A police bomb unit needs a tracked bomb disposal robot that carries a suspect package away from people while its operators stay out of range. It has to drive indoors and in the street, climb ordinary stairs, pick a package off the floor or a high shelf, and carry it off. Operators work by radio and camera picture alone, so they must see the road, the package and the surroundings. If someone presses the stop button on the machine, every drive must lose power and a raised load must stay up.

The maker is a small machine shop with a welding bay, which builds special vehicles to order for single police forces. Its largest mill travels 800 mm, and there is no money for casting dies or injection moulds. Two fitters assemble each robot. The forces' chargers and spares are all 24 V.

| Need | Target or limit |
|---|---|
| Volume | 40 a year |
| Load | 8 kg at full reach ahead, 18 kg close in |
| Reach from the floor | at least 900 mm ahead of the hull |
| Reach upward | at least 1.2 m |
| Package width | up to 130 mm |
| Speed on the level | at least 0.5 m/s |
| Stairs | 180 mm risers, 280 mm treads, without load |
| Working time | 2 h on one charge, 24 V |
| Size when stowed | 1,200 x 520 x 750 mm at most |
| Mass | 70 kg at most, for lifting into a van |
| Weather | rain and road spray |
| Stop | cuts all drives; a raised load stays up |
| Price | €45,000, with at most €18,000 for parts and making |

---

**What the stairs and the load ask for**

Stairs of 180 on 280 mm rise at 33 degrees, with 333 mm from edge to edge. To rest on two edges at every moment, the robot needs 666 mm of straight track. At 63 kg it also needs 63 x 9.81 x sin 33 = 337 N of pull.

The arm's worst case is 8 kg stretched out ahead. With the grip 1.31 m from the shoulder, the load alone gives 78.5 N x 1.31 m = 103 N m. The arm's own weight adds about 80, by estimate.

**Tracks that change their length**

A plain pair of tracks with 570 mm between axles is short of 666 mm, and a front wheel of 80 mm radius cannot mount a 180 mm riser. Longer fixed tracks would bridge the edges, but would still need a raised nose. So two flippers swing about the front axle, each with its own belt and a tip roller 396 mm from the axle. Laid down, they give 964 mm of support; turned up, they meet the first step.

They also carry the arm. Over the front wheels alone, 8 kg at full reach would tip the robot. With the flippers down, the load stands 0.95 m beyond their tips: 7.6 kg m, plus about 5 for the arm, against roughly 23 from the hull.

One gear motor turns both flippers: 15 N m x 38 x 0.35 = 199 N m. Lifting the front with the centre of mass at mid-track takes about 180 N at the tips, or 71 N m. The worm wheel sits on a cone that slips at 250 N m, so a hard landing cannot load the teeth beyond that. If one flipper takes all of that, the shaft's 19 mm square end sees 250,000 / (0.208 x 19³) = 175 MPa, which quenched and tempered 42CrMo4 bears.

**Two track motors in a narrow hull**

Each track motor is 188 mm long, so two do not fit end to end in 284 mm, and the flipper shaft occupies the axle line. They lie one behind the other and drive hollow axles by 13:21 chains. Each gives 11 x 21/13 = 17.8 N m, taken as 17 after the chain's losses, so two pull 2 x 17/0.074 = 459 N. At 77 rpm the belt runs at 0.60 m/s.

**A hull that holds its bores**

The tub is welded from laser-cut and bent 5052: a 3 mm belly and 8 mm sides. Welding moves the axle seats, so the blanks carry 3 mm of stock, and rim and seats are machined afterwards. At 690 mm the tub suits the 800 mm mill. A die-cast hull is ruled out by the cost of its dies.

**Worm joints instead of push rods**

The shoulder sweeps 155 degrees, from folded rearward to 10 degrees above level ahead. A push rod on a 60 mm crank would have a lever of only 13 mm at each end of that sweep, and the stretched arm is at one end: 180 N m / 0.013 m is about 14 kN. A worm wheel has the same lever everywhere.

All worm stages are reckoned at an efficiency of 0.35, as from rest.

| Joint | Gives, N m | Needs, N m |
|---|---|---|
| Shoulder | 15 x 50 x 0.35 = 262 | about 180; 229 with 18 kg at 900 mm |
| Elbow | 12 x 38 x 0.35 = 159 | about 100; 140 with 18 kg |
| Wrist | 2.8 x 44 x 0.35 = 43 | 177 N x 0.228 m = 40, and about 1 for the hand |
| Turret | 2.8 x 44 x 0.35 = 43 | 180 x sin 13 = 40 on a side slope |

Self-locking is not relied on; each worm's motor has a spring brake. The turret turns in a crossed-roller ring, which takes the arm's tilting moment in one bearing.

**An arm that folds beside itself**

Upper arm and forearm lie side by side, so the forearm folds back over the hull. The hand's offset brings the claw back to 9 mm from the robot's centreline.

The upper arm is 25 x 2.5 mm square tube. At the shoulder's peak of 301 N m it sees about 210 MPa. In S355 that leaves a factor of 1.7. In 6061 it would leave 1.3 and bend three times as far. Its ends are clamped in channels, so it can be replaced without welding or glue.

A telescope adds 250 mm. A fixed forearm of that length would stand about 110 mm beyond the flippers when folded. Its screw pushes 700 N. Lifting the hand with 8 kg straight up takes about 135. Pushing it out level takes more: at full stroke the guides are only 92 mm apart and press with some 1,400 N in all, so a friction of 0.2 asks for about 280.

**A claw that rolls without end**

The grip motor turns a nut inside the hollow roll spindle and draws a rod, so no wire crosses the roll axis and no slip ring is needed. To hold 18 kg, which is 177 N, by rubber pads at a friction of 0.5 and with the usual factor of 2, each jaw's tip must press with 354 N. That takes 2 x 354 x 118/24 = 3,481 N in the rod. A 51:1 gearbox would pull 2,400 N, which holds only 1.4 times the weight of a suspect package. The 79:1 gearbox gives 3.1 N m, and a pull of 3,500 N takes about 3.0 at a thread friction of 0.15. It closes the open jaws in 11 seconds.

At a thread friction of 0.15, the current limit keeps the rod under 4,000 N. On a slicker thread, at 0.10, the same torque pulls about 5,400 N. The rod's 6.2 mm neck then sees 179 MPa, the nut's thread 50 MPa on the widest box, and the jaws' levers 2,846 N x 14.8 mm / (5 x 15²/6 mm³) = 225 MPa. Steel, bronze and 7075 bear that.

An off-centre load could make the claw creep round once its power is cut, so the roll motor has a spring brake. That makes the motor 20 mm longer, and the hand reaches back 98 mm from the wrist's axis to hold it.

**Power, cables and sight**

Two sealed lead-acid blocks give 24 V and 10 Ah. Lithium would save several kilograms, but costs more; the 6.5 kg of lead lies low in the hull, where it steadies the arm. The stop button opens the contactor and the joints' relay and lets the brakes fall in, while the radio and the cameras on nose and mast stay live.

The arm's cable passes up the turret spindle, crosses the shoulder in a free bow, passes elbow and wrist along their axes, and rolls in a guarded loop beside the telescope. Three cameras look from nose, claw and mast.

**Making forty a year**

Plates are laser-cut, gear cases milled, rollers turned from acetal. Belts are rubber moulded on a core over wound aramid cord, which needs only a simple mould. Vent hoods are printed in PA12. Worm sets, gear motors, bearings and cameras are bought. Five joints share two worm modules, shoulder and elbow use the same pattern of shaft, and five identical boards run the joints.

**Building and service**

The hull is welded, machined and coated first. Axles, chains, the flipper drive, belts and electronics follow, then the deck. Turret, shoulder, elbow, telescope and hand drive are built on the bench and screwed on as modules. The mast follows, and batteries and lids come last. Batteries lift out by straps. A 124 x 254 mm opening gives access to the controller, the track driver and the contactor, and a hatch over each chain to its tension screw.

**Check against the brief**

- Volume: not shown. No piece needs a casting die or injection mould, but 40 a year leave the two fitters 1.3 weeks a robot; their hours and the machines' have to be added up.
- 8 kg at full reach: met by calculation, on narrow packages, within 30 degrees of straight ahead, on the level with flippers down.
- 18 kg close in: the joints meet it by calculation, at 300 mm from the turret, over its 90 degrees each way, and on narrow packages so does the grip. On wide ones the pads lean and hold less, so there it is not met until they swivel. The wrist has the least in hand: its 43 N m let the load's centre lie at most about 235 mm from its axis, 7 beyond the middle of the pads. That rests on an assumed efficiency, so its torque must be measured, and its motor geared lower if it falls short.
- Floor reach: met, about 1,100 mm ahead of the nose handles.
- Upward reach: met, 1,424 mm with the telescope in.
- Package width: not met. The jaw tips open to 151 mm, but on a box 130 mm wide the pads lean outward by about 31 degrees, and a friction of 0.5 holds only up to 27. The pads must swivel to lie flat on the box; whether the jaws then still take 130 mm has to be worked out.
- Speed: met by calculation, 0.60 m/s.
- Stairs: pull and length suffice; to be tested.
- Working time: to be tested. Drained in 2 h, lead-acid gives only about 70% of its 240 Wh, or some 85 W on average. The robot's draw must be reckoned first, and larger batteries fitted if it is higher.
- Chargers and spares: charging is at 24 V, but each battery block, the radio, the head lamp and two cameras are 12 V parts. The forces must be asked whether their chargers suit lead-acid, and which spares they mean.
- Size: met, 1,052 mm with flippers level, 468 mm over the shaft screws, 670 mm with the camera head level.
- Mass: about 63 kg by adding up the pieces, under the limit but above my own budget of 56; to be weighed.
- Weather: lids have gaskets or sealant, and shafts have seals, except at the grip nut, which needs one to keep spray out of the hand; to be tested.
- Radio and sight: not shown. The buyer must name the distance, and the cameras' fields of view have to be drawn over road, package and surroundings.
- Stop: the circuit cuts every drive, and brakes hold tracks, flippers, turret, shoulder, elbow, wrist and claw roll. The screws of telescope and grip lock themselves. To be tested.
- Price: not costed; parts and working hours must be priced against the €18,000 before release. Lead-acid batteries, bought worm sets, shared joint parts and the lack of dies serve it.

One weak spot I do not accept. Nothing weighs the load, so the controller always assumes 8 kg and shortens the reach toward the side, to 500 mm at 90 degrees. The operator must declare a heavier load; an undeclared one is not guarded against, and could tip the robot. Strain gauges on the upper arm must measure the load's moment, so that the controller stops the arm in time. Where they sit, and how their signal reaches the shoulder board, has still to be worked out.

Two others stay open. Shoulder, elbow and wrist have no hard stops, and need them on their cases, as the turret has. On side slopes above about 13 degrees the turret cannot swing the fully stretched arm. Either the buyer agrees to draw the arm in first, or the turret needs a stronger motor.

I have yet to put the swivelling pads, the strain gauges, the hard stops and the grip nut's seal into the model that follows, and I will not release it until all four are in.

design.py (build123d, millimetres) builds the pieces and their assembly, and ends with product, the parts list, where each made piece names the folder of its shop programs. Part 1 of 6:

FILE: design.py
"""Tracked bomb disposal robot: hull with two tracks and two flippers, an arm on a turret, and a camera mast.

The front is toward -x and the left side toward -y. The origin lies on the floor under the front axle.
"""

import math
from contextlib import contextmanager

from build123d import *


def ring(radius, count, start=0):
    """Points evenly spaced on a circle."""
    return [polar(radius, start + 360 * k / count) for k in range(count)]


def polar(radius, angle):
    return (radius * math.cos(math.radians(angle)), radius * math.sin(math.radians(angle)))


def corners(dx, dy, x=0, y=0):
    """The four points dx and dy to each side of a centre."""
    return [(x + a * dx, y + b * dy) for a, b in ((1, 1), (-1, 1), (-1, -1), (1, -1))]


# ---------------------------------------------------------------- standard sizes
CLEAR = {3: 3.4, 4: 4.5, 5: 5.5, 6: 6.6, 8: 9}  # ISO 273 clearance holes
COUNTERBORE = {3: 6, 4: 7.5, 5: 9.5, 6: 10.5}
PITCH = {3: 0.5, 4: 0.7, 5: 0.8, 6: 1, 8: 1.25}
CAP_HEAD = {3: 5.5, 4: 7, 5: 8.5, 6: 10, 8: 13}  # ISO 4762
BUTTON_HEAD = {3: 5.7, 4: 7.6, 5: 9.5, 6: 10.5, 8: 14}  # ISO 7380
SUNK_HEAD = 2.24  # ISO 10642, in diameters
HEX_HEAD = {6: (10, 4), 8: (13, 5.3)}  # ISO 4017
BEARINGS = {"6000": (10, 26, 8), "6001": (12, 28, 8), "6005": (25, 47, 12), "6805": (25, 37, 7), "6807": (35, 47, 7), "6907": (35, 55, 10), "6908": (40, 62, 12), "7903": (17, 30, 7), "32904": (20, 37, 12)}
SEATS = {name: outside - 0.01 for name, (_, outside, _) in BEARINGS.items()}  # a light press on the outer ring
JOURNAL = 0.01  # over the bore of a bearing
DOWEL_FIT = {4: 4.03, 6: 6.03, 8: 8.03}  # reamed, with room for retaining compound
JAW_BORE, DOWEL_PRESS, ROAD_PRESS = 8.03, 5.97, 11.98
TIGHT_KEYWAY = 7.98  # 8 P9
KEYWAY_PLAY = 0.06  # worms and sprockets slide onto their keys, and are ordered with D10 keyways (DIN 6885)
CIRCLIPS = {25: (23.9, 1.2, 1.3), 30: (28.6, 1.5, 1.6), 40: (37.5, 1.75, 1.85)}  # DIN 471: groove diameter, thickness, groove width
SEAL_SEAT = (25, 1.5)  # for an O-ring 21 x 2 round a hole in the deck
BUSH_HOLE, PLUG_HOLE, BUSH_SQUEEZE = 10, 16, 0.6  # a rubber cable bush is squeezed into its hole; a plug passes the larger one
WASHER_T, SHIM_D = 0.8, 8  # ISO 7089 M4 and DIN 988 4 x 8
LEAD_IN = 0.5
EDGE_BREAK = 0.3  # milled on the open edges of deck and hull sides; smaller pieces are tumbled. It is not drawn
KEYWAYS = {2: 4, 3: 5.4, 4: 14.3, 8: 15.8}  # DIN 6885: a key's width, and its keyway's floor from the axis
GEAR_FACE, SPUR_BACKLASH, WORM_BACKLASH = 8, 0.08, 0.15

# ---------------------------------------------------------------- hull
NOSE, TAIL, HALF_WIDTH = -87, 603, 150
SKID_Z, BELLY_Z, RIM_Z, DECK_Z = 22, 30, 164, 170
SIDE_T, BELLY_T, DECK_T, LID_T = 8, 3, 6, 6
BEND_R = 4
GASKET_T, GASKET_GAP, LIP = 1.5, 1, 1.2
THICK_GASKET_T, THICK_GASKET_GAP = 5, 3.3
SEAL_LEDGE = (6, 3)  # width and thickness
INNER = HALF_WIDTH - SIDE_T
FLOOR_Z = BELLY_Z + BELLY_T
BELLY_LINE = [(NOSE, RIM_Z), (NOSE, 62), (-55, BELLY_Z), (578, BELLY_Z), (TAIL, 55), (TAIL, RIM_Z)]
BULKHEAD_X = 349
# The tub is welded from blanks. Then its rim is faced, both axle seats are bored in line, and the holes of rim, sides and keel are made.
WELD_STOCK, SPOT_FACE = 3, 1  # left on the rim and in the axle seats; taken off the sides under the axle housings
RIM_SCREWS_X = [-70 + 82 * k for k in range(9)]
BULKHEAD_SCREWS_Y = (-50, 50)
DECK_SCREWS = [(x, s * (HALF_WIDTH - SIDE_T / 2)) for s in (-1, 1) for x in RIM_SCREWS_X] + [(BULKHEAD_X, y) for y in BULKHEAD_SCREWS_Y]
BATTERY = (65, 151, 113)  # 12 V 10 Ah block
BATTERY_PITCH, STRAP = 67, (20, 1, 19)  # a lifting strap's width, thickness and height over its battery
BAY, BAY_SIZE = (262, -44), (140, 158)
PAN_T, PAN_H, PAN_HALF, PAN_CORNER = 2, 40, (69.5, 79), 8
LINER = (50, 28, 5)  # foam that takes up the batteries' tolerance
LID_SIZE = (156, 184)
LID_SCREWS = [(x, s * 85) for s in (-1, 1) for x in (-48, 0, 48)]
FOAM, FOAM_Y = (120, 26, 16), 28  # two layers to each side of the straps, squeezed to 23 on the batteries
HOOD = (98, 56, 66, 28)  # length at the foot and on top, width, height
HOODS = [(134, -107), (246, 104)]
HOOD_SCREWS = [(0, -27), (0, 27)]
FILTER = (40, 8)  # diameter and thickness
VENT_D, VENT_STACK = 32, (36, 29, 17)  # the hole in the deck; outside, bore and height of the stack that keeps water out of it
BAFFLE_X, BAFFLE_Z, WEEP = (21, 23), 6, (16, 2.5)  # the curtain behind a hood's louvres, and the drains in its foot
DRAINS = [(0, 50), (322, 100), (560, 0)]  # in the belly: ahead of the motors, behind them and behind the bulkhead
FAN_SCREWS = [(-16, -16), (16, 16)]  # 40 mm fan
HATCH, HATCH_SIZE, HATCH_OPENING = (22, 115), (116, 50), (88, 30)  # over each chain
HATCH_SCREWS = corners(51, 18)
SERVICE, SERVICE_SIZE, SERVICE_OPENING, SERVICE_T = (429, 0), (148, 280), (124, 254), 3  # over the electronics
SERVICE_SCREWS = corners(68, 40) + corners(68, 120) + [(0, -133.5), (0, 133.5)]
SWITCH_AT, STOP_AT, AERIAL_AT, EYE_AT = (318, 88), (552, -77), (582, 10), (584, 124)
CHARGE_AT = (322, 123)
HANDLE, HANDLE_Y, HANDLE_Z = (96, 12, 42), 82, 124  # centres, bar and stand-out of the bow handles on the nose
HANDLE_SCREWS = [(s * HANDLE[0] / 2, 0) for s in (-1, 1)]
NOSE_CAMERA_Z = 146
NOSE_CAMERA_SCREWS = [(-16, -16), (16, -16)]
TRAY_AT, TRAY_SIZE, TRAY_T, MOUNT_H = (467, 0), (214, 258), 4, 15
TRAY_Z = FLOOR_Z + MOUNT_H + TRAY_T
FLOOR_PAD, FLOOR_PAD_T = ((172, 295), (49, 128)), 5
TRAY_MOUNTS = corners(97, 122, *TRAY_AT)
CONTROL_BOARD, JOINT_BOARD, BOARD_T, SPACER_H = (120, 84), (64, 44), 1.6, 3
CONTROL_HOLES, JOINT_HOLES, BOARD_HOLE, BOARD_R = corners(55, 37), corners(27, 17), 3.2, 5
JOINT_SOCKETS = {"J1": (-15, 15.6), "J2": (-15, -15.6), "J3": (11.5, 15.6), "J4": (11.5, -15.6), "J5": (-1.8, 17.5)}
MOTOR_PINS = (1, 2, 3, 4, 6, 7, 9, 10)  # the pins in use: a motor's plug has ten ways and the bus's eight, so neither fits the other's socket
HEAT_PAD = (14, 20)  # between the bridges and the housing
CONTROL_SOCKETS = {"J1": (-53, 0), "J2": (-6, 35), "J3": (-29, 35), "J4": (38, 35), "J5": (55, -10), "J6": (16, 37), "J7": (-55, 21), "J8": (-25, -37),
                   "J9": (-45, 37), "J10": (42, -37), "J11": (-6, -37), "J12": (-55, -22), "J13": (55, 20)}
CONTROL_AT, FRONT_BOARD_AT, MAST_BOARD_AT = (432, -30), (205, 104), (534, 70)
UNITS = {"Track driver": ((452, 84), (66, 82, 22)), "Radio": ((536, -34), (60, 100, 22)), "Contactor": ((384, 74), (36, 64, 40)), "Fuse holder": ((282, 84), (22, 66, 16))}  # centre and size
STUD_Y, POLE_PITCH, BLOCK_H, SWITCH_H = 11, 10, 8, 34
DRIVER_POLES = {pole: (x, POLE_PITCH * (k - 1.5)) for x, row in ((-27, ("B-", "B-2", "B+2", "B+")), (27, ("L1", "L2", "R1", "R2"))) for k, pole in enumerate(row)}
TIE_MOUNT, TIE_BASE_T = (19, 5), 2

# ---------------------------------------------------------------- running gear
AXLE_Z, REAR_X, REAR_Z = 80, 570, 50
BELT_T, CLEAT_H, LUG_H, LUG_W, GROOVES = 4, 4, 3.5, 10, 24
LUG_FLANK = [(1, 4.3), (-2, 3.3), (-LUG_H, 1.5)]
WHEEL_R, REAR_R, TIP_R, ROAD_R = AXLE_Z - BELT_T - CLEAT_H, REAR_Z - BELT_T - CLEAT_H, 28, 27.5
ROAD_X, ROAD_Z = (200, 380), ROAD_R + BELT_T + CLEAT_H
TRACK_Y, TRACK_W, FLIPPER_Y, FLIPPER_W = 173, 40, 208, 24
CORD_T, CORD_COVER = 1, 2
CORD_RIB, CORD_RIB_AT = 1.2, 5.8
WHEEL_SEAM_Y, WHEEL_FACE_Y, WHEEL_WEB, AXLE_END_Y = 193.5, 222, 12, 203
GUIDE_D, GUIDE_T, GUIDE_SEAT = 2 * WHEEL_R + 6, 2, 128  # the rims that keep the belts on the front wheel
SPOKES, RIM_R, HUB_R = 12, 62, 35
WHEEL_BOLTS, HOUSING_BOLTS = ring(27.5, 6), ring(42.5, 6)
HOUSING_D, HOUSING_FLANGE, HOUSING_FACE = 70, 96, 4
AXLE_BEARINGS_Z, AXLE_SEAL_Z, AXLE_SEAL = (-20, 2), 14.5, (45, 62, 7)  # two 6908 and a lip seal, from the hull's side
FLIPPER_L, FLIPPER_ANGLE = 396, 12
PLATE_Y, PLATE_T, FRAME_T = 223, 6, 8
FLIPPER_HUB = (40, 18)  # diameter and length behind the plate
RAIL_X, RAIL_L, RAIL_H, RAIL_LIP, RAIL_SCREWS = 216, 260, 13, 3, [(x, -8.5) for x in (-108, 0, 108)]  # the flipper belts slide on these rails
PLATE_SCREWS = [(100, v) for v in (-44, -15, 15, 44)]
SLIDE_SCREWS = [(308, 0), (344, 0)]
SLIDE_END, CROSS_BAR = 290, (271, 298)  # the tip slide's heel, and the bar of the frame that it lies on
TIP_BLOCK, TIP_BLOCK_X, TIP_BLOCK_SCREWS, TIP_JACK_L = (16, 38, 10), 276, [(1.5, -12), (1.5, 12)], 40
SQUARE, SQUARE_R, FLATS, FLIPPER_SHAFT_D = 19, 1.2, 19.02, 24.95  # the plates are pressed onto the ends of their ground shaft
KEY_DRIVE = 80  # the key is laid into that shaft beside the keel, and driven home so far
IDLER_BOSS = 2
SLIDER_T, SLIDER_SCREWS_X, SLIDER_END, JACK_X, JACK_Y = 8, (482, 512), 456, 438, 10
ROAD_COLLAR = TRACK_Y - 9 - HALF_WIDTH
ROAD_PLATE, ROAD_PLATE_T, ROAD_BOLTS, ROAD_SPIGOT = (52, 48), 8, [(-17, 11), (17, 11)], (18, 3)  # the bolts pass above the belly's seam
IDLER_COLLAR = ROAD_COLLAR - SLIDER_T - IDLER_BOSS
JACK_SCREWS = [(0, -15), (0, 15)]
CHAIN_PITCH, CHAIN_ROLLER, SPROCKET_T, CHAIN_Y = 9.525, 6.35, 5.3, 116  # 06B-1
AXLE_TEETH, MOTOR_TEETH, CHAIN_LINKS = 21, 13, {-1: 48, 1: 36}
TRACK_MOTOR_Z, TRACK_MOTOR_Y, BRACKET_T = 66, 98, 10
BRACKET_R, BRACKET_SCREWS_X, BRACKET_SLOT = 27.5, (-22.5, 22.5), 10
BRACKET_Y = TRACK_MOTOR_Y + BRACKET_T / 2
BED_T, BED_WINDOWS = 5, [((68, 168), (-86, -50)), ((68, 168), (-24, 24)), ((68, 112), (50, 86))]
BED_LINE = [(28, -INNER), (160, -INNER), (182, -118, 8), (182, 46, 4), (166, 46, 8), (124, 88, 8), (124, INNER), (28, INNER), (28, 90, 5), (56, 90, 5), (56, -90, 5), (28, -90, 5)]
BED_Z = FLOOR_Z + BED_T
MOTOR_CLAMP_Z, MOTOR_CLAMP_T, PINCH = 139, 8, (-9, 32.5)  # behind the gearbox's face; the seat of its pinch screw
MOTOR_STOP, MOTOR_STOP_X, MOTOR_STOP_SCREWS = (24, 16, 26), 45, [(-7, 0), (7, 0)]  # under the chain hatches
MOTOR_JACK_Z, MOTOR_JACK_L = 18, {-1: 100, 1: 40}
KEEL_Y, KEEL_T, KEEL_FEET_X, KEEL_HEAD_X = -12, 8, (-42, 0, 42), (42, 58)

# ---------------------------------------------------------------- worm joints
# A joint's own frame: the output turns about Z and leaves toward +Z; the worm lies along X, under the wheel.
# Planetary gear motors of the precision class, with hardened gears: lengths of gearbox, motor and tail; pilot; bolt circle and thread; shaft; key.
G32 = {"d": 32, "long": (34, 36, 12), "tail": 22, "pilot": 16, "bolts": ring(13, 4, 45), "m": 3, "shaft": (6, 20), "key": 2}
G36 = {"d": 36, "long": (42, 66, 16), "tail": 22, "pilot": 22, "bolts": ring(14, 4, 45), "m": 3, "shaft": (8, 25), "key": 3}
G42 = {"d": 42, "long": (52, 62, 84), "tail": 40, "pilot": 25, "bolts": ring(16, 4, 45), "m": 4, "shaft": (12, 32), "key": 4}
G52 = {"d": 52, "long": (60, 90, 38), "tail": 50, "pilot": 32, "bolts": ring(20, 4, 45), "m": 5, "shaft": (12, 34), "key": 4}
SWING_MOTOR, LIFT_MOTOR, FLIPPER_MOTOR = {**G36, "long": (42, 66, 36)}, {**G42, "long": (52, 62, 28)}, {**G42, "long": (52, 62, 14)}
ROLL_MOTOR = {**G32, "long": (34, 36, 32)}  # its tail holds a spring brake too
WORM_HALF = 8  # half the thread's length, in modules
WORM_EFFICIENCY = 0.35  # from rest, greased, with a friction of 0.14
SMALL = {"module": 1.5, "teeth": 44, "face": 14, "worm": 18, "centres": 42, "radius": 44, "end": 44, "under": 20, "thrust": "7903", "shim": 22, "bolts": corners(13, 21), "motor": G36,
         "front": "6005", "seal": (30, 40, 4)}  # wrist
MEDIUM = {"module": 2, "teeth": 38, "face": 18, "worm": 24, "centres": 50, "radius": 50, "end": 50, "under": 23, "thrust": "32904", "shim": 26, "bolts": corners(17, 21), "motor": G42,
          "front": "6907", "seal": (38, 48, 4)}  # elbow, flippers
LARGE = {**MEDIUM, "teeth": 50, "centres": 62, "radius": 62}  # shoulder
SWIVEL = {**SMALL, "radius": 50, "end": 50}  # turret
CASE_HALF, COVER_T = 27, 4
HUB_HALF, SEAT_END = 10, 22  # the output bearings lie between these
HEXAGON, HEXAGON_PRESS = 30, 0.02
HEXAGON_Z = (1 - HUB_HALF, SEAT_END - BEARINGS["6907"][2])  # between a shim and the front bearing
FLANGE_D, FLANGE_Z, FLANGE_T, PILOT = 58, 36, 8, 2
FLANGE_BOLTS, FLANGE_DOWELS = ring(23, 6), ring(23, 2, 30)
END_T, MOTOR_SEAT = 6, 14
WORM_SHIM, WORM_SHIFT = 0.5, 4.3  # the shim is picked to preload the worm's bearings by 0.02; the worm goes in so far out of mesh
SHAFT_BORE = 12  # the cables' way
CAN_D, CAN_WALL, CAN_L, TURRET_CAN_L, CAN_LEAD_Z, CAN_SCREW_Z = 40, 1.5, 140, 160, 124, 4
SPIGOT, SPIGOT_L, SPIGOT_SCREW = 19.5, 36, 8
FOOT_SCREWS, FOOT_DOWEL = corners(32, 21), (0, -21)  # under the shoulder case
FILLER_W, FILLER_Y = 22, 66  # the boss on its crown, with a plug for the grease
# The flipper gear case rides on the flipper shaft. Its wheel sits on a cone, and slips at 250 N m.
FLIPPER_CASE_Y, FLIPPER_CASE_TOP, FLIPPER_CASE_FLAT = -58, 36, 45
CONE, CLUTCH_THREAD, CLUTCH_HUB_END = (52, 44), (40, 1.5), 32
DISC_SPRING, CLUTCH_NUT = (70, 40.5, 4, 4.7), (58, 9)  # DIN 2093, 5.6 high when free, gives 17 kN; KMK 8
TORQUE_PLATE_T, TORQUE_BOSS, TORQUE_PINS, TORQUE_DOWELS = 6, 12, [(-62, -32), (62, -32)], [(-42, -24), (42, -24)]
TORQUE_BUSH, TORQUE_BUSH_SEAT = (25, 22), 24.95
ENCODER, ENCODER_SCREWS = (60, 42, 7), ring(26, 2)  # outside, gap and length

# ---------------------------------------------------------------- arm
TURRET_X, BASE_T, BASE_X, BASE_SIZE = -18, 10, 13, (144, 166)
TURRET_Z = DECK_Z + BASE_T + CASE_HALF
BASE_ROW = 72
BASE_BOLTS = [(BASE_X + x, s * BASE_ROW) for s in (-1, 1) for x in (-60, 0, 60)]
STRIP_SCREWS_X, STRIP_T = (-30, 30), 8
SHOULDER = (-30, 35, 356)
TURRET_SCREWS = [polar(43, angle) for angle in (30, 150, 210, 270, 330)]  # base to case, clear of the worm
SLEW, SLEW_Z, SLEW_SINK = (35, 95, 15), 25, 4.4  # crossed-roller ring RU66: its sizes, its seat in the case and its counterbores
SLEW_INNER_BOLTS, SLEW_OUTER_BOLTS = ring(22.5, 8, 22.5), ring(41.5, 8, 22.5)
SLEW_SEAT, TURRET_TOP, SPINDLE_TOP = SLEW[1] + 0.02, SLEW_Z + SLEW[2], 50
SPINDLE_D, SPINDLE_FLANGE, SPINDLE_PILOT, SPINDLE_BORE = 30, 76, 24, 18  # the arm's plug passes the bore
SPINDLE_PILOT_L, SPINDLE_SEAL = 4, (29, 1.4)  # an O-ring 25 x 1.8 lies round the pilot
SPINDLE_BOLTS, SPINDLE_DOWEL = [polar(31, 198 + 36 * k) for k in range(5)], (0, 31)  # all beside the shoulder case
STOP_RADIUS, STOP_ANGLE = 56, 40  # three screw heads end the turret's over-travel at 117 each way
PEDESTAL_Z, PEDESTAL_TOP = TURRET_Z + SPINDLE_TOP, SHOULDER[2] - LARGE["centres"] - LARGE["under"]
PEDESTAL_T, PEDESTAL_SINK = PEDESTAL_TOP - PEDESTAL_Z, 6.5
BOX_X, BOX_Y, BOX_Z, BOX_W, BOX_H, BOX_D, BOX_WALL = -17, -62, 282, 74, 114, 44, 6  # the pale-faced box beside the shoulder
BOX_BOARD, BOX_INLET, BOX_LOOP, BOX_OUTLET = (0, 62), (9, 14), (-9, 14), (20, 26)
BOX_FEET, BOX_POST = [(-24, 13), (24, 13)], (14, 12)
BOX_SCREWS = [(-34, 10), (34, 10), (-34, 70), (34, 70), (0, 111)]
UPPER_L, UPPER_ANGLE = 415, 19
ARM_TUBE, ARM_WALL, ARM_R = 25, 2.5, 3.5
HUB_W, HUB_CLAMP, ELBOW_CLAMP = 36, 30, 52  # each end of the tube lies in a channel that begins so far from its joint
CLAMP_L, CLAMP_W, CLAMP_T, CLAMP_GAP, CHANNEL_PLAY = 62, 47, 8, 0.5, 0.4
CLAMP_SCREWS = corners(23, 18, 32)  # along the channel, and across it
TUBE_END, TUBE_DOWEL, TUBE_SET_SCREWS = 6, 16, [(17, 0), (47, 0)]  # from the channel's beginning
ARM_OFFSET = FLANGE_Z - PILOT + HUB_W / 2
FORE_L, FORE_ANGLE, FORE_Y, FORE_Z = 425, 1, -10, 74  # the tubes' axis in the elbow's frame
ROOT_TOP, ROOT_LEAD_Z = 33, 47
ROOT_END, ROOT_FLATS, SADDLE_T = 42, 39.4, 8  # the outer tube lies between the root's cheeks on two milled flats
OUTER_TUBE, OUTER_WALL, OUTER_R, OUTER_SPAN = 40, 4, 4, (-32, 365)
INNER_START, STROKE, SCREW_LEAD = -15, 250, 2
SCREW_JOURNAL, SCREW_SEAT, SCREW_END, SCREW_COLLAR = 7, 6, -19.5, (13, 3)  # the Tr10 x 2 is turned down under its root of 7.5, for a sleeve and a gear
COLLAR_FACE = INNER_START - OUTER_SPAN[0]
PAD_D, PAD_T, PEG_D, REAR_PADS, FRONT_PADS, NUT_SCREW = 18, 3.35, 8, 11, 353, -8
STOP_SCREW = REAR_PADS + PAD_D / 2 + STROKE + 2
SADDLE_BOLTS = [(x, FORE_Y + s * 28) for s in (-1, 1) for x in (-25, 32)]
GEARBOX_T, SLIDE_TEETH = 20, 50  # two equal gears of module 1
GEARBOX_BOLTS = [(x, s * 19) for x in (-26, 24, 76) for s in (-1, 1)]
POD_X, POD = 115, (126, 58, 40)  # the board's box on the forearm
POD_SCREWS, POD_FEET = corners(58, 24), [(-44, -11), (44, 11)]  # the feet lie beside the slide pads' track
POD_HOLE_Z, POD_OUTLETS = 26, (-42, 42)
TUBE_MOUNTS = {"tube top": (3, (305, 5)), "tube side": (0, (336, 7))}  # face and place
GUARD_X, GUARD_EDGE, GUARD_REACH, GUARD_DROP, GUARD_T, GUARD_SCREWS = (214, 334), 7, 56, 62, 2, [(228, -13), (320, -13)]  # over the telescope's cable loop
MOUNT_X, MOUNT_L = 182, 26
WRIST_ANGLE = 18
HAND_LINE = [(-98, 73), (-98, -7), (-26, -36), (24, -36), (24, 73)]  # forward of and above the wrist axis
HAND_BACK, HAND_FLOOR, HAND_SIDE, HAND_WALL, HAND_LID = PILOT - FLANGE_Z, -42, -95, 6, 4
HAND_FRONT, NOSE_FRONT, NECK_FRONT, NECK_D = 24, 60, 78, 46
HAND_LID_SCREWS = [(-92, 67), (-94, -2), (-25, -33), (-6, 70), (52, 64), (52, -27)]
ROLL_Y, ROLL_Z, ROLL_TEETH, PINION_TEETH = 16, -66, 50, 18  # module 1
ROLL_GEAR_BORE, ROLL_PINION_BORE = 25.03, 6.03  # both are case-hardened to 60 HRC for 1200 MPa on their flanks, and their bores ground after
ROLL_CENTRES = (ROLL_TEETH + PINION_TEETH) / 2
ROLL_ROOM = 16  # depth of the gears' room in the nose
PINION_JOURNAL, PINION_L, ROLL_BUSH = 11.97, 18, (14, 8)  # the pinion's ground hub runs in a bush, which takes most of the tooth force off the motor's shaft
NOSE_SCREWS = [(x, y) for x in (-20, 14) for y in (-49, 54)]
MOTOR_PLATE_SCREWS, MOTOR_PLATE_T = [(x, y) for x in (-18, 22) for y in (-27, 45)], 6
CUP_AT, CUP_D, CUP_BORE, CUP_H = (0, 16), 90, 76, 36
CUP_SCREWS = ring(41, 4, 45)
PALM_X, PALM_BASE, PIVOT_X, PIVOT_Y, JAW_T = 93, 7, 123, 24, 20
PALM_SCREWS = corners(6, 18)
THRUST_T, COLLAR_T, COLLAR_X, NUT_BUSH = 4, 4, 88, (17, 10)  # the grip nut's collar lies between two needle thrust bearings
GRIP_TRAVEL, CLEVIS_L, CLEVIS_D = 16, 22, 25  # opens the jaws by 150
GRIP_SPARE = 1
CLAW_CAMERA_X, CLAW_CAMERA_H, CLAW_CAMERA_HOLE = 26, 24, -24
CLAW_BRACKET, CLAW_BRACKET_T, CLAW_LEAD_HOLE = (20, 26, 36), 2, 7
CLAW_BRACKET_SCREWS, CLAW_CAMERA_SCREWS, SHADE_SCREWS = [(-14, -8), (-14, 8)], [(-8.5, 0), (8.5, 0)], [(12, 0), (32, 0)]

# ---------------------------------------------------------------- mast
MAST_AT, MAST_D, MAST_WALL, MAST_TOP = (538, 92), 65, 3, 430
MAST_BOLTS = ring(17, 4, 45)
MAST_SCREWS_Z = (190, 421)
COLLAR_Z, PAN_Z, NECK_TOP, TILT_Z = 413, 490, 577, 612
SERVO_D, SERVO_L, SERVO_OUT, SERVO_WALL = 44, 28, 7, 5  # hollow-shaft actuator
SERVO_BOLTS, SERVO_OUT_BOLTS = ring(19, 4, 45), ring(10, 4, 45)
SERVO_SEAL = (30.5, 2)  # for an O-ring 28 x 1.5 round each output
NECK_SEAL = (37, 1.5)  # for an O-ring 32 x 2 under the head
TILT_R, TILT_HALF = 29, 26
TILT_COVER_SCREWS = [(-23, -27), (23, -27), (0, 26)]
HEAD_X, HEAD_Y, HEAD_W, HEAD_WALL = (-37, 72), (-20, 30), 54, 4
HEAD_SCREWS = corners(50, 20.5, 17.5, 5)
LENS_Y, LENS_Z, LAMP_X = 4, 33, -19
ZOOM_X, ZOOM_SCREWS_X, LAMP_LEAD = (-20, 42), (-8, 28), (8, 13)
LAMP_SCREWS = [(0, -19), (0, 19)]


# ================================================================ features
def at(x=0, y=0, z=0, up=(0, 0, 1), along=None):
    """A frame whose Z points up and whose X points along."""
    return Plane((x, y, z), along or ((0, 1, 0) if abs(up[0]) > 0.9 else (1, 0, 0)), up).location


def outline(points):
    """A closed sketch through (x, y) corners; a third number rounds that corner."""
    with BuildSketch(mode=Mode.PRIVATE) as sketch:
        with BuildLine():
            Polyline([p[:2] for p in points], close=True)
        make_face()
        for x, y, radius in (p for p in points if len(p) > 2):
            fillet(sketch.vertices().sort_by_distance((x, y, 0))[0], radius)
    return sketch.sketch


def oblong(x, y, radius=0):
    """A rectangle between limits, with round corners."""
    return outline([(a, b, radius) if radius else (a, b) for a, b in ((x[0], y[0]), (x[1], y[0]), (x[1], y[1]), (x[0], y[1]))])


def about(size, middle=0):
    return (middle - size / 2, middle + size / 2)


def pad(sketch, z0, z1, on=Location(), mode=Mode.ADD):
    """Extrudes a sketch from z0 to z1 of a frame."""
    extrude(sketch.moved(on * Pos(0, 0, z0)), z1 - z0, Plane(on).z_dir, mode=mode)


def pocket(sketch, z0, z1, on=Location()):
    pad(sketch, z0, z1, on, Mode.SUBTRACT)


def circles(d, points=((0, 0),)):
    with BuildSketch(mode=Mode.PRIVATE) as sketch:
        with Locations(*points):
            Circle(d / 2)
    return sketch.sketch


def slots(length, width, points=((0, 0),), angle=0):
    """Round-ended slots, by their overall length."""
    with BuildSketch(mode=Mode.PRIVATE) as sketch:
        with Locations(*points):
            SlotOverall(length, width, rotation=angle)
    return sketch.sketch


def turned(points, on=Location(), mode=Mode.ADD):
    """Revolves a half section of (diameter, z) corners about Z; a third number chamfers that corner."""
    with BuildSketch(Plane.XZ, mode=Mode.PRIVATE) as half:
        with BuildLine():
            Polyline([(p[0] / 2, p[1]) for p in points], close=True)
        make_face()
        for d, z, size in (p for p in points if len(p) > 2):
            chamfer(half.vertices().sort_by_distance((d / 2, z, 0))[0], size)
    revolve(half.sketch.moved(on), Axis.Z.located(on), mode=mode)


def holes(on, points, d, depth):
    """Holes down from a face. Tapped holes are drawn at the thread's diameter."""
    pocket(circles(d, points), -depth, 0, on)


def screw_holes(on, points, m, depth, bore=0, sunk=False):
    """Clearance holes for screws of size m: plain, counterbored or countersunk."""
    holes(on, points, CLEAR[m], depth)
    if bore:
        holes(on, points, COUNTERBORE[m], bore)
    for point in points if sunk else ():
        turned([(0, 0), (SUNK_HEAD * m, 0), (0, -SUNK_HEAD * m / 2)], on * Pos(*point), Mode.SUBTRACT)


def seat(on, d, depth):
    """A bore with a lead-in at its mouth."""
    turned([(0, 0), (d + 2 * LEAD_IN, 0), (d, -LEAD_IN), (d, -depth), (0, -depth)], on, Mode.SUBTRACT)


def groove(d, z, way, over=JOURNAL):
    """Corners of a circlip's groove in a journal, in rising order; it begins at z and lies toward way."""
    floor, _, width = CIRCLIPS[d]
    low, high = sorted((z, z + way * width))
    return [(d + over, low), (floor, low), (floor, high), (d + over, high)]


def radial(radius, z, count, start=0):
    """Frames that look outward, round a cylinder."""
    return [Rot(0, 0, start + 360 * k / count) * at(radius, 0, z, (1, 0, 0)) for k in range(count)]


def gear(module, teeth, backlash, helix=0, shift=0):
    """Involute teeth of 20 degrees, with a tooth on +X; shift moves their profile outward."""
    pitch, angle = module * teeth / 2, math.radians(20)
    base, root, tip = pitch * math.cos(angle), pitch + shift - 1.25 * module, pitch + shift + module
    thick, undercut = math.pi * module / 2 + 2 * shift * math.tan(angle) - backlash, root < base - module / 4
    roll = lambda r: math.tan(math.acos(base / r)) - math.acos(base / r)
    half = lambda r: math.degrees(thick / (2 * pitch) + roll(pitch) - roll(max(r, base)))
    foot = base if undercut else root
    flank = [foot, (foot + tip) / 2, tip]
    with BuildSketch(mode=Mode.PRIVATE) as sketch:
        with BuildLine():
            for middle in (helix + 360 * k / teeth for k in range(teeth)):
                for side in (-1, 1):
                    ThreePointArc([polar(r, middle + side * half(r)) for r in flank])
                    if undercut:
                        Line(polar(root, middle + side * half(root)), polar(base, middle + side * half(base)))
                Line(polar(tip, middle - half(tip)), polar(tip, middle + half(tip)))
                Line(polar(root, middle + half(root)), polar(root, middle + 360 / teeth - half(root)))
        make_face()
    return sketch.sketch


def arch(radius, under, half=None):
    """A round top about the origin on a foot that reaches down by under and is half wide to each side."""
    half = half or radius
    with BuildSketch(mode=Mode.PRIVATE) as sketch:
        Circle(radius)
        add(oblong((-half, half), (-under, 0)))
    return sketch.sketch


# ================================================================ hull
def chain_centres(links):
    """The distance between the sprockets that a chain of so many links gives."""
    big, small = (CHAIN_PITCH / 2 / math.sin(math.pi / n) for n in (AXLE_TEETH, MOTOR_TEETH))
    centres = links * CHAIN_PITCH / 3
    for _ in range(20):
        lean = math.asin((big - small) / centres)
        centres = (links - (AXLE_TEETH + MOTOR_TEETH) / 2 - (AXLE_TEETH - MOTOR_TEETH) * lean / math.pi) * CHAIN_PITCH / 2 / math.cos(lean)
    return centres


def track_motor_x(side):
    return math.sqrt(chain_centres(CHAIN_LINKS[side]) ** 2 - (AXLE_Z - TRACK_MOTOR_Z) ** 2)


def bracket_screws(side):
    """Under a track motor: two screws into its bracket, and two into the clamp round its far end."""
    return [(track_motor_x(side) + x, side * y) for y in (BRACKET_Y, TRACK_MOTOR_Y - MOTOR_CLAMP_Z + MOTOR_CLAMP_T / 2) for x in BRACKET_SCREWS_X]


def motor_holes(side, face, depth):
    """Through belly and motor bed. The motor slides in the slots to tension its chain"""
    pocket(slots(BRACKET_SLOT, CLEAR[5], bracket_screws(side)), -depth, 0, face)
    screw_holes(face, moved(MOTOR_STOP_SCREWS, MOTOR_STOP_X, side * BRACKET_Y), 5, depth)


def moved(points, x, y):
    return [(x + a, y + b) for a, b in points]


def unit_screws(name):
    """A bought electrical unit has an ear with one screw at each end."""
    return [(0, s * (UNITS[name][1][1] / 2 - 5)) for s in (-1, 1)]


def nose_face(y, z):
    return at(NOSE, y, z, (-1, 0, 0), (0, -1, 0))


TURRET_LEAD = (TURRET_X + SWIVEL["end"] + END_T + CAN_LEAD_Z, SWIVEL["centres"])
KEEL_FEET, KEEL_HEAD = ([(x, KEEL_Y) for x in row] for row in (KEEL_FEET_X, KEEL_HEAD_X))


def make_belly():
    with BuildPart() as belly:
        with BuildSketch(Plane.XZ):
            tub = [(NOSE, RIM_Z + 20), *[(*p, BEND_R + BELLY_T) for p in BELLY_LINE[1:-1]], (TAIL, RIM_Z + 20)]
            add(outline(tub))
            offset(amount=-BELLY_T, mode=Mode.SUBTRACT)
            add(oblong((NOSE, TAIL), (RIM_Z, RIM_Z + 20)), mode=Mode.SUBTRACT)
        extrude(amount=INNER, both=True)
        floor = at(z=FLOOR_Z)
        screw_holes(floor, TRAY_MOUNTS, 4, BELLY_T)
        screw_holes(floor, KEEL_FEET, 5, BELLY_T)
        for side in (-1, 1):
            motor_holes(side, floor, BELLY_T)
        holes(floor, DRAINS, BUSH_HOLE, BELLY_T)
        nose = nose_face(0, NOSE_CAMERA_Z)
        screw_holes(nose, NOSE_CAMERA_SCREWS, 4, BELLY_T)
        holes(nose, [(0, 0)], BUSH_HOLE, BELLY_T)
        for side in (-1, 1):
            screw_holes(nose_face(side * HANDLE_Y, HANDLE_Z), HANDLE_SCREWS, 6, BELLY_T)
    return belly.part


def make_hull_side():
    with BuildPart() as side:
        pad(outline([(NOSE, RIM_Z), (NOSE, 56, 12), (-53, SKID_Z, 12), (588, SKID_Z, 12), (TAIL, 37, 12), (TAIL, RIM_Z)]), 0, SIDE_T)
        face = at(z=SIDE_T)
        holes(face, [(0, AXLE_Z)], HOUSING_FLANGE + 1, SPOT_FACE)
        holes(face, [(0, AXLE_Z)], HOUSING_D, SIDE_T)
        holes(face, moved(HOUSING_BOLTS, 0, AXLE_Z), 4, SIDE_T)
        for x in ROAD_X:
            holes(face, [(x, ROAD_Z)], ROAD_SPIGOT[0], ROAD_SPIGOT[1] + 0.5)
            screw_holes(face, moved(ROAD_BOLTS, x, ROAD_Z), 6, SIDE_T)
        holes(face, [(x, REAR_Z) for x in SLIDER_SCREWS_X], 6, SIDE_T)
        holes(face, moved(JACK_SCREWS, JACK_X, REAR_Z), 5, SIDE_T)
        holes(at(0, RIM_Z, SIDE_T / 2, (0, 1, 0)), [(x, 0) for x in RIM_SCREWS_X], 4, 12)
    return side.part


def make_right_hull_side():
    left = make_hull_side()
    with BuildPart() as side:
        mirror(left, Plane.XY)
    return side.part


def make_bulkhead():
    high = RIM_Z - FLOOR_Z
    with BuildPart() as wall:
        pad(oblong((-INNER, INNER), (0, high)), 0, SIDE_T)
        for window in ((-134, -14), (2, 130)):  # the first lies nearer its side, to clear the tracks' leads
            pocket(oblong(window, (14, high - 20), 12), 0, SIDE_T)
        for side in (-1, 1):  # the seal ledge lies in these notches
            pocket(oblong(about(2 * SEAL_LEDGE[0] + 1, side * INNER), (high - THICK_GASKET_GAP - SEAL_LEDGE[1], high)), 0, SIDE_T)
        holes(at(0, high, SIDE_T / 2, (0, 1, 0)), [(y, 0) for y in BULKHEAD_SCREWS_Y], 4, 12)
    return wall.part


def make_floor_pad():  # takes the screws of the front board and the fuse, so that none goes through the belly
    with BuildPart() as plate:
        pad(oblong(*FLOOR_PAD, 5), 0, FLOOR_PAD_T)
        top = at(z=FLOOR_PAD_T)
        holes(top, moved(JOINT_HOLES, *FRONT_BOARD_AT), 3, FLOOR_PAD_T)
        holes(top, moved(unit_screws("Fuse holder"), *UNITS["Fuse holder"][0]), 4, FLOOR_PAD_T)
    return plate.part


def make_motor_bed():  # welded to the belly and both sides, it carries the track motors
    with BuildPart() as bed:
        pad(outline(BED_LINE), 0, BED_T)
        for window in BED_WINDOWS:
            pocket(oblong(*window, 8), 0, BED_T)
        for side in (-1, 1):
            motor_holes(side, at(z=BED_T), BED_T)
    return bed.part


def make_battery_pan():
    long, wide = PAN_HALF
    with BuildPart() as pan:
        for plane, half, reach in ((Plane.XZ, long, wide - PAN_CORNER), (Plane.YZ, wide, long - PAN_CORNER)):
            with BuildSketch(plane):
                add(outline([(-half - PAN_T, PAN_H), (-half - PAN_T, 0, 2 * PAN_T), (half + PAN_T, 0, 2 * PAN_T), (half + PAN_T, PAN_H),
                             (half, PAN_H), (half, PAN_T, PAN_T), (-half, PAN_T, PAN_T), (-half, PAN_H)]))
            extrude(amount=reach, both=True)
    return pan.part


def make_pan_liner():
    with BuildPart() as foam:
        pad(oblong(about(LINER[0]), about(LINER[1]), 3), 0, LINER[2])
    return foam.part


def make_deck():
    with BuildPart() as deck:
        pad(oblong((NOSE, TAIL), (-HALF_WIDTH, HALF_WIDTH), 3), -DECK_T, 0)
        top = at()
        screw_holes(top, DECK_SCREWS, 4, DECK_T)
        pocket(oblong(about(BAY_SIZE[0], BAY[0]), about(BAY_SIZE[1], BAY[1]), 4), -DECK_T, 0)
        holes(top, moved(LID_SCREWS, *BAY), 4, DECK_T)
        pocket(oblong(*map(about, SERVICE_OPENING, SERVICE), 5), -DECK_T, 0)
        holes(top, moved(SERVICE_SCREWS, *SERVICE), 4, DECK_T)
        for side in (-1, 1):
            pocket(oblong(about(HATCH_OPENING[0], HATCH[0]), about(HATCH_OPENING[1], side * HATCH[1]), 8), -DECK_T, 0)
            holes(top, moved(HATCH_SCREWS, HATCH[0], side * HATCH[1]), 4, DECK_T)
            screw_holes(top, [(TURRET_X + BASE_X + x, side * BASE_ROW) for x in STRIP_SCREWS_X], 4, DECK_T, sunk=True)
        for hood in HOODS:
            holes(top, [hood], VENT_D, DECK_T)
            holes(top, moved(HOOD_SCREWS, *hood), 4, DECK_T)
        holes(top, moved(FAN_SCREWS, *HOODS[0]), 3, DECK_T)
        screw_holes(top, moved(BASE_BOLTS, TURRET_X, 0), 8, DECK_T)
        screw_holes(top, KEEL_HEAD, 5, DECK_T)
        holes(top, [(TURRET_X, 0), MAST_AT], 20, DECK_T)
        holes(top, [TURRET_LEAD], PLUG_HOLE, DECK_T)
        holes(top, moved(MAST_BOLTS, *MAST_AT), 5, DECK_T)
        holes(top, [STOP_AT, AERIAL_AT, CHARGE_AT], 16.2, DECK_T)  # 16 mm panel holes
        holes(top, [SWITCH_AT], 22.3, DECK_T)  # 22 mm panel hole
        holes(top, [(EYE_AT[0], s * EYE_AT[1]) for s in (-1, 1)], 6, DECK_T)
    return deck.part


def rim_frame(thick):
    """A narrow frame that fits inside the tub."""
    inside = lambda inset: ((NOSE + BELLY_T + inset, TAIL - BELLY_T - inset), about(2 * (INNER - inset)))
    with BuildPart() as frame:
        pad(oblong(*inside(0)), 0, thick)
        pocket(oblong(*inside(SEAL_LEDGE[0]), 4), 0, thick)
    return frame.part


def make_seal_ledge():  # the deck lies on the rim, and its gasket on this, inside of the screws
    return rim_frame(SEAL_LEDGE[1])


def make_deck_gasket():
    return rim_frame(THICK_GASKET_T)


def deck_lid(size, thick, points):
    with BuildPart() as lid:
        pad(oblong(*map(about, size), 7), 0, thick)
        screw_holes(at(z=thick), points, 4, thick)
    return lid.part


def make_battery_lid():
    return deck_lid(LID_SIZE, LID_T, LID_SCREWS)


def make_chain_hatch():
    return deck_lid(HATCH_SIZE, LID_T, HATCH_SCREWS)


def make_service_hatch():
    return deck_lid(SERVICE_SIZE, SERVICE_T, SERVICE_SCREWS)


def flat_gasket(rim, opening, points, d):
    with BuildPart() as gasket:
        pad(rim, 0, GASKET_T)
        pocket(opening, 0, GASKET_T)
        holes(at(z=GASKET_T), points, d, GASKET_T)
    return gasket.part


def make_lid_gasket():
    return flat_gasket(oblong(*map(about, LID_SIZE), 7), oblong(*map(about, BAY_SIZE), 4), LID_SCREWS, SHIM_D)


def make_hatch_gasket():
    return flat_gasket(oblong(*map(about, HATCH_SIZE), 7), oblong(*map(about, HATCH_OPENING), 8), HATCH_SCREWS, SHIM_D)


def make_service_gasket():
    return flat_gasket(oblong(*map(about, SERVICE_SIZE), 7), oblong(*map(about, SERVICE_OPENING), 5), SERVICE_SCREWS, SHIM_D)


def make_battery_pad():
    with BuildPart() as foam:
        pad(oblong(about(FOAM[0]), about(FOAM[1]), 6), -FOAM[2], 0)
    return foam.part


def make_vent_hood():
    foot, crown, wide, high = HOOD
    wall = 2.5
    with BuildPart() as hood:
        with BuildSketch(Plane.XZ):
            add(outline([(-foot / 2, 0), (foot / 2, 0), (crown / 2, high, 8), (-crown / 2, high, 8)]))
        extrude(amount=wide / 2, both=True)
        fillet([e for e in hood.edges() if abs(e.center().Y) > wide / 2 - 1 and e.center().Z > 1], 3)
        with BuildSketch(Plane.XZ):
            add(outline([(1.5 * wall - foot / 2, 0), (foot / 2 - 1.5 * wall, 0), (crown / 2 - wall, high - wall, 6), (wall - crown / 2, high - wall, 6)]))
        extrude(amount=wide / 2 - wall, both=True, mode=Mode.SUBTRACT)
        pad(slots(16, 11, HOOD_SCREWS), 0, high - wall)
        screw_holes(at(z=high), HOOD_SCREWS, 4, high, bore=high - 6)
        pocket(slots(38, 3, [(0, z) for z in (7, 13, 19)]), crown / 2, foot / 2, at(up=(1, 0, 0)))  # louvres toward the rear
        pad(oblong(BAFFLE_X, about(wide - 2 * wall)), BAFFLE_Z, high - wall)  # water that passes them strikes this, and falls on the deck
        pocket(oblong(about(foot), about(WEEP[0])), 0, WEEP[1])  # it runs out at either end
    return hood.part


def make_vent_stack():  # bedded in the deck with sealing adhesive
    outside, bore, high = VENT_STACK
    with BuildPart() as stack:
        turned([(bore, 1 - DECK_T), (VENT_D - 0.2, 1 - DECK_T, LEAD_IN), (VENT_D - 0.2, 0), (outside, 0), (outside, high, 0.3), (bore, high)])
    return stack.part


def make_vent_filter():  # open-cell foam on a vent's stack, against dust and spray
    with BuildPart() as foam:
        pad(circles(FILTER[0]), 0, FILTER[1])
    return foam.part


def make_nut_strip():  # under the deck, for the turret's bolts
    with BuildPart() as strip:
        pad(oblong(about(144), about(24), 5), -STRIP_T, 0)
        holes(at(), [(x - BASE_X, 0) for x, _ in BASE_BOLTS[:3]], 8, STRIP_T)
        holes(at(), [(x, 0) for x in STRIP_SCREWS_X], 4, STRIP_T)
    return strip.part

def make_electronics_tray():
    with BuildPart() as tray:
        pad(oblong(about(TRAY_SIZE[0]), about(TRAY_SIZE[1]), 8), -TRAY_T, 0)
        top = at(-TRAY_AT[0], -TRAY_AT[1])
        screw_holes(top, TRAY_MOUNTS, 4, TRAY_T)
        holes(top, moved(CONTROL_HOLES, *CONTROL_AT) + moved(JOINT_HOLES, *MAST_BOARD_AT), 3, TRAY_T)
        for name in ("Track driver", "Radio", "Contactor"):
            holes(top, moved(unit_screws(name), *UNITS[name][0]), 4, TRAY_T)
    return tray.part


def bare_board(size, points):
    with BuildPart() as board:
        pad(oblong(about(size[0]), about(size[1]), BOARD_R), 0, BOARD_T)
        holes(at(z=BOARD_T), points, BOARD_HOLE, BOARD_T)
    return board.part


def make_control_board():
    return bare_board(CONTROL_BOARD, CONTROL_HOLES)


def make_joint_board():
    return bare_board(JOINT_BOARD, JOINT_HOLES)


# ================================================================ running gear; pieces on the front axle have Z outward from the hull's middle
def make_axle_housing():
    (inner, outer), bore, spigot = AXLE_BEARINGS_Z, SEATS["6908"], HOUSING_D - 0.04
    rib, end = inner + BEARINGS["6908"][2], AXLE_SEAL_Z + AXLE_SEAL[2]
    with BuildPart() as housing:
        turned([(bore, inner, LEAD_IN), (spigot, inner, 1), (spigot, -SPOT_FACE), (HOUSING_FLANGE, -SPOT_FACE), (HOUSING_FLANGE, HOUSING_FACE, 0.5), (HOUSING_D, HOUSING_FACE),
                (HOUSING_D, end, 0.5), (bore, end, LEAD_IN), (bore, outer), (57, outer), (57, rib), (bore, rib)])  # two 6908 and a seal
        screw_holes(at(z=HOUSING_FACE), HOUSING_BOLTS, 4, HOUSING_FACE + SPOT_FACE)
    return housing.part


def make_front_axle():  # hollow, round the flipper shaft
    flange, end, clip = WHEEL_SEAM_Y - WHEEL_WEB - HALF_WIDTH, AXLE_END_Y - HALF_WIDTH, CHAIN_Y - HALF_WIDTH
    shoulder, sealed = AXLE_BEARINGS_Z[1] + BEARINGS["6908"][2], AXLE_SEAL[0]
    with BuildPart() as axle:
        turned([(26, clip - 5), (40 + JOURNAL, clip - 5, 1), *groove(40, clip, -1), (40 + JOURNAL, shoulder), (sealed, shoulder, LEAD_IN), (sealed, flange - 8), (66, flange - 8, 0.5), (66, flange, 0.5),
                (35.95, flange), (35.95, end, 1), (28, end, LEAD_IN), (28, end - 24), (26, end - 24)])  # a bush, and an O-ring 25 x 1.8 behind it
        holes(at(z=flange), WHEEL_BOLTS, 5, 8)
        pocket(slots(14, 6, angle=90), -3.5, 1, at(20, 0, clip + 7, (1, 0, 0)))  # DIN 6885 key 6 x 6
    return axle.part


def spoked_wheel(span, web, hub, grooves):
    """Rim, spokes and hub of a drive wheel. The belt's lugs lie in grooves whose closed end keeps them from walking off."""
    pad(circles(2 * WHEEL_R), *span)
    pocket(circles(9, ring(WHEEL_R + 0.5, GROOVES)), *grooves)
    pocket(circles(2 * RIM_R), min(span[0], hub[0]), span[1])
    pad(circles(2 * RIM_R), *web)
    pad(circles(2 * HUB_R), *hub)
    with BuildSketch(mode=Mode.PRIVATE) as windows:
        lean = math.tan(math.pi / SPOKES)
        window = outline([(r, s * (r * lean - 2.5), 4.5) for r, s in ((HUB_R + 1, -1), (RIM_R - 2, -1), (RIM_R - 2, 1), (HUB_R + 1, 1))])
        with PolarLocations(0, SPOKES, 180 / SPOKES):
            add(window)
    pocket(windows.sketch, *web)
    seat(at(z=hub[0], up=(0, 0, -1)), 36, hub[1] - hub[0])


def make_drive_wheel():
    with BuildPart() as wheel:
        spoked_wheel((-TRACK_W - 1, 0), (-WHEEL_WEB, 0), (-WHEEL_WEB, 0), (TRACK_Y - LUG_W / 2 - 0.5 - WHEEL_SEAM_Y, 0))
        screw_holes(at(), WHEEL_BOLTS, 5, WHEEL_WEB)
    return wheel.part


def make_flipper_wheel():
    wide, middle = WHEEL_FACE_Y - WHEEL_SEAM_Y, FLIPPER_Y - WHEEL_SEAM_Y
    hub = AXLE_END_Y - WHEEL_SEAM_Y
    with BuildPart() as wheel:
        pad(circles(GUIDE_SEAT), 0, wide)
        pad(circles(GUIDE_D), middle + FLIPPER_W / 2 + 0.5, wide)
        spoked_wheel((GUIDE_T, wide), (0, 20), (0, 20), (GUIDE_T, middle + LUG_W / 2 + 0.5))
        pocket(circles(2 * HUB_R - 4), hub, wide)  # for the screws' heads and the flipper's hub
        screw_holes(at(z=hub), WHEEL_BOLTS, 5, hub)
    return wheel.part


def make_belt_guide():  # clamped between the two halves of the front wheel
    with BuildPart() as disc:
        pad(circles(GUIDE_D), 0, GUIDE_T)
        pocket(circles(GUIDE_SEAT + 0.3), 0, GUIDE_T)
    return disc.part


def belt_loop(centres, small, inner, outer):
    """A band round the drive wheel at the origin and a roller on +X, between two heights over their rims."""
    square = 90 - math.degrees(math.asin((WHEEL_R - small) / centres))
    with BuildSketch(mode=Mode.PRIVATE) as sketch:
        for grow, mode in ((outer, Mode.ADD), (inner, Mode.SUBTRACT)):
            a, b = polar(WHEEL_R + grow, square), moved([polar(small + grow, square)], centres, 0)[0]
            with BuildLine():
                ThreePointArc(a, (-WHEEL_R - grow, 0), (a[0], -a[1]))
                Line((a[0], -a[1]), (b[0], -b[1]))
                ThreePointArc((b[0], -b[1]), (centres + small + grow, 0), b)
                Line(b, a)
            make_face(mode=mode)
    return sketch.sketch


def cord_band(centres, small, wide):
    """One cord, wound under 40 N on the mould's core, which so gives the belt its length. Its turns are drawn as a band"""
    with BuildPart(mode=Mode.PRIVATE) as cords:
        pad(belt_loop(centres, small, *about(CORD_T, BELT_T / 2)), *about(wide - 2 * CORD_COVER))
    return cords.part


def belt(centres, small, wide, phase):
    """An endless belt, moulded over its cord, with cleats outside and drive lugs inside."""
    r1, r2 = WHEEL_R + BELT_T / 2, small + BELT_T / 2
    lean = math.asin((r1 - r2) / centres)
    wrap1, run, wrap2 = r1 * (math.pi / 2 + lean), centres * math.cos(lean), r2 * (math.pi / 2 - lean)
    length = 2 * (wrap1 + run + wrap2)
    count = round(length / (2 * math.pi * r1 / GROOVES))

    def station(s):
        """A place on the cord line, with X outward."""
        side, s = (1, s) if s < length / 2 else (-1, length - s)
        if s < wrap1:
            out = math.pi - s / r1
            x, y = r1 * math.cos(out), r1 * math.sin(out)
        elif s < wrap1 + run:
            out = math.pi / 2 - lean
            x, y = r1 * math.cos(out) + (s - wrap1) * math.cos(lean), r1 * math.sin(out) - (s - wrap1) * math.sin(lean)
        else:
            out = (length / 2 - s) / r2
            x, y = centres + r2 * math.cos(out), r2 * math.sin(out)
        return Location((x, side * y, 0), math.degrees(side * out))

    stations = [station((length * k / count - r1 * math.radians(phase)) % length) for k in range(count)]
    top = BELT_T / 2 + CLEAT_H
    with BuildSketch(mode=Mode.PRIVATE) as ribs:  # each leaves a groove, as deep as the cord lies
        with Locations([place * Pos(0, s * CORD_RIB_AT) for place in stations for s in (-1, 1)]):
            Rectangle(2 * BELT_T, CORD_RIB)
        add(belt_loop(centres, small, -1, (BELT_T - CORD_T) / 2), mode=Mode.INTERSECT)
    with BuildPart() as band:
        with BuildSketch():
            add(belt_loop(centres, small, 0, BELT_T))
            with Locations(stations):
                Polygon((0, -5.5), (top, -3), (top, 3), (0, 5.5), align=None)
            add(ribs.sketch, mode=Mode.SUBTRACT)
        extrude(amount=wide / 2, both=True)
        with BuildSketch():
            with Locations([place * Pos(-BELT_T / 2, 0) for place in stations]):
                Polygon(*LUG_FLANK, *[(x, -y) for x, y in LUG_FLANK[::-1]], align=None)
        extrude(amount=LUG_W / 2, both=True)
        add(cord_band(centres, small, wide), mode=Mode.SUBTRACT)
    return band.part


TRACK_SLOPE, TRACK_CENTRES = math.degrees(math.atan2(AXLE_Z - REAR_Z, REAR_X)), math.hypot(REAR_X, AXLE_Z - REAR_Z)


def make_main_track():
    return belt(TRACK_CENTRES, REAR_R, TRACK_W, TRACK_SLOPE)


def make_flipper_track():
    return belt(FLIPPER_L, TIP_R, FLIPPER_W, FLIPPER_ANGLE)


def make_main_cord():
    return cord_band(TRACK_CENTRES, REAR_R, TRACK_W)


def make_flipper_cord():
    return cord_band(FLIPPER_L, TIP_R, FLIPPER_W)


def roller(radius, span, bores=()):
    """An idler on two 6001 bearings, which trap its inner rib; its groove guides the belt's lugs."""
    d, half, bore = 2 * radius, LUG_W / 2 + 0.5, BEARINGS["6001"][1] - 0.1
    with BuildPart() as idler:
        turned([(bore, span[0], LEAD_IN), (d, span[0], 1.5), (d, -half), (d - 9, -half), (d - 9, half), (d, half), (d, span[1], 1.5), (bore, span[1], LEAD_IN), (bore, 1), (24, 1), (24, -1), (bore, -1)])
        if bores:
            holes(at(z=span[1]), bores, 13, span[1] - span[0])
    return idler.part


def make_rear_wheel():
    return roller(REAR_R, (-14, 20), ring(25.5, 6))


def make_road_roller():
    return roller(ROAD_R, (-14, 18))


def make_tip_roller():
    return roller(TIP_R, about(FLIPPER_W))


def make_road_bracket():  # bolted through the hull's side, behind a road roller
    foot = SKID_Z - ROAD_Z
    with BuildPart() as bracket:
        pad(oblong(about(ROAD_PLATE[0]), (foot, foot + ROAD_PLATE[1]), 8), 0, ROAD_PLATE_T)
        pad(circles(20), ROAD_PLATE_T, ROAD_COLLAR - 1)
        pad(circles(16), ROAD_COLLAR - 1, ROAD_COLLAR)
        pocket(circles(ROAD_PRESS), 0, ROAD_COLLAR)
        screw_holes(at(z=ROAD_PLATE_T), ROAD_BOLTS, 6, ROAD_PLATE_T, sunk=True)
    return bracket.part


def make_road_axle():  # pressed through its bracket; its head is a spigot in the hull's side, and takes the roller's load
    head, end = ROAD_SPIGOT[0] - 0.04, ROAD_COLLAR + 18
    with BuildPart() as pin:
        turned([(0, -ROAD_SPIGOT[1]), (head, -ROAD_SPIGOT[1], 0.3), (head, 0), (12 + JOURNAL, 0), (12 + JOURNAL, end, LEAD_IN), (0, end)])
        holes(at(z=end), [(0, 0)], 5, 10)
    return pin.part


def make_idler_axle():
    collar = IDLER_COLLAR
    with BuildPart() as stub:
        turned([(8.5, 0), (22, 0, 0.5), (22, collar - 1, 0.5), (16, collar - 1), (16, collar), (12 + JOURNAL, collar), (12 + JOURNAL, collar + 18, LEAD_IN), (8.5, collar + 18)])
    return stub.part
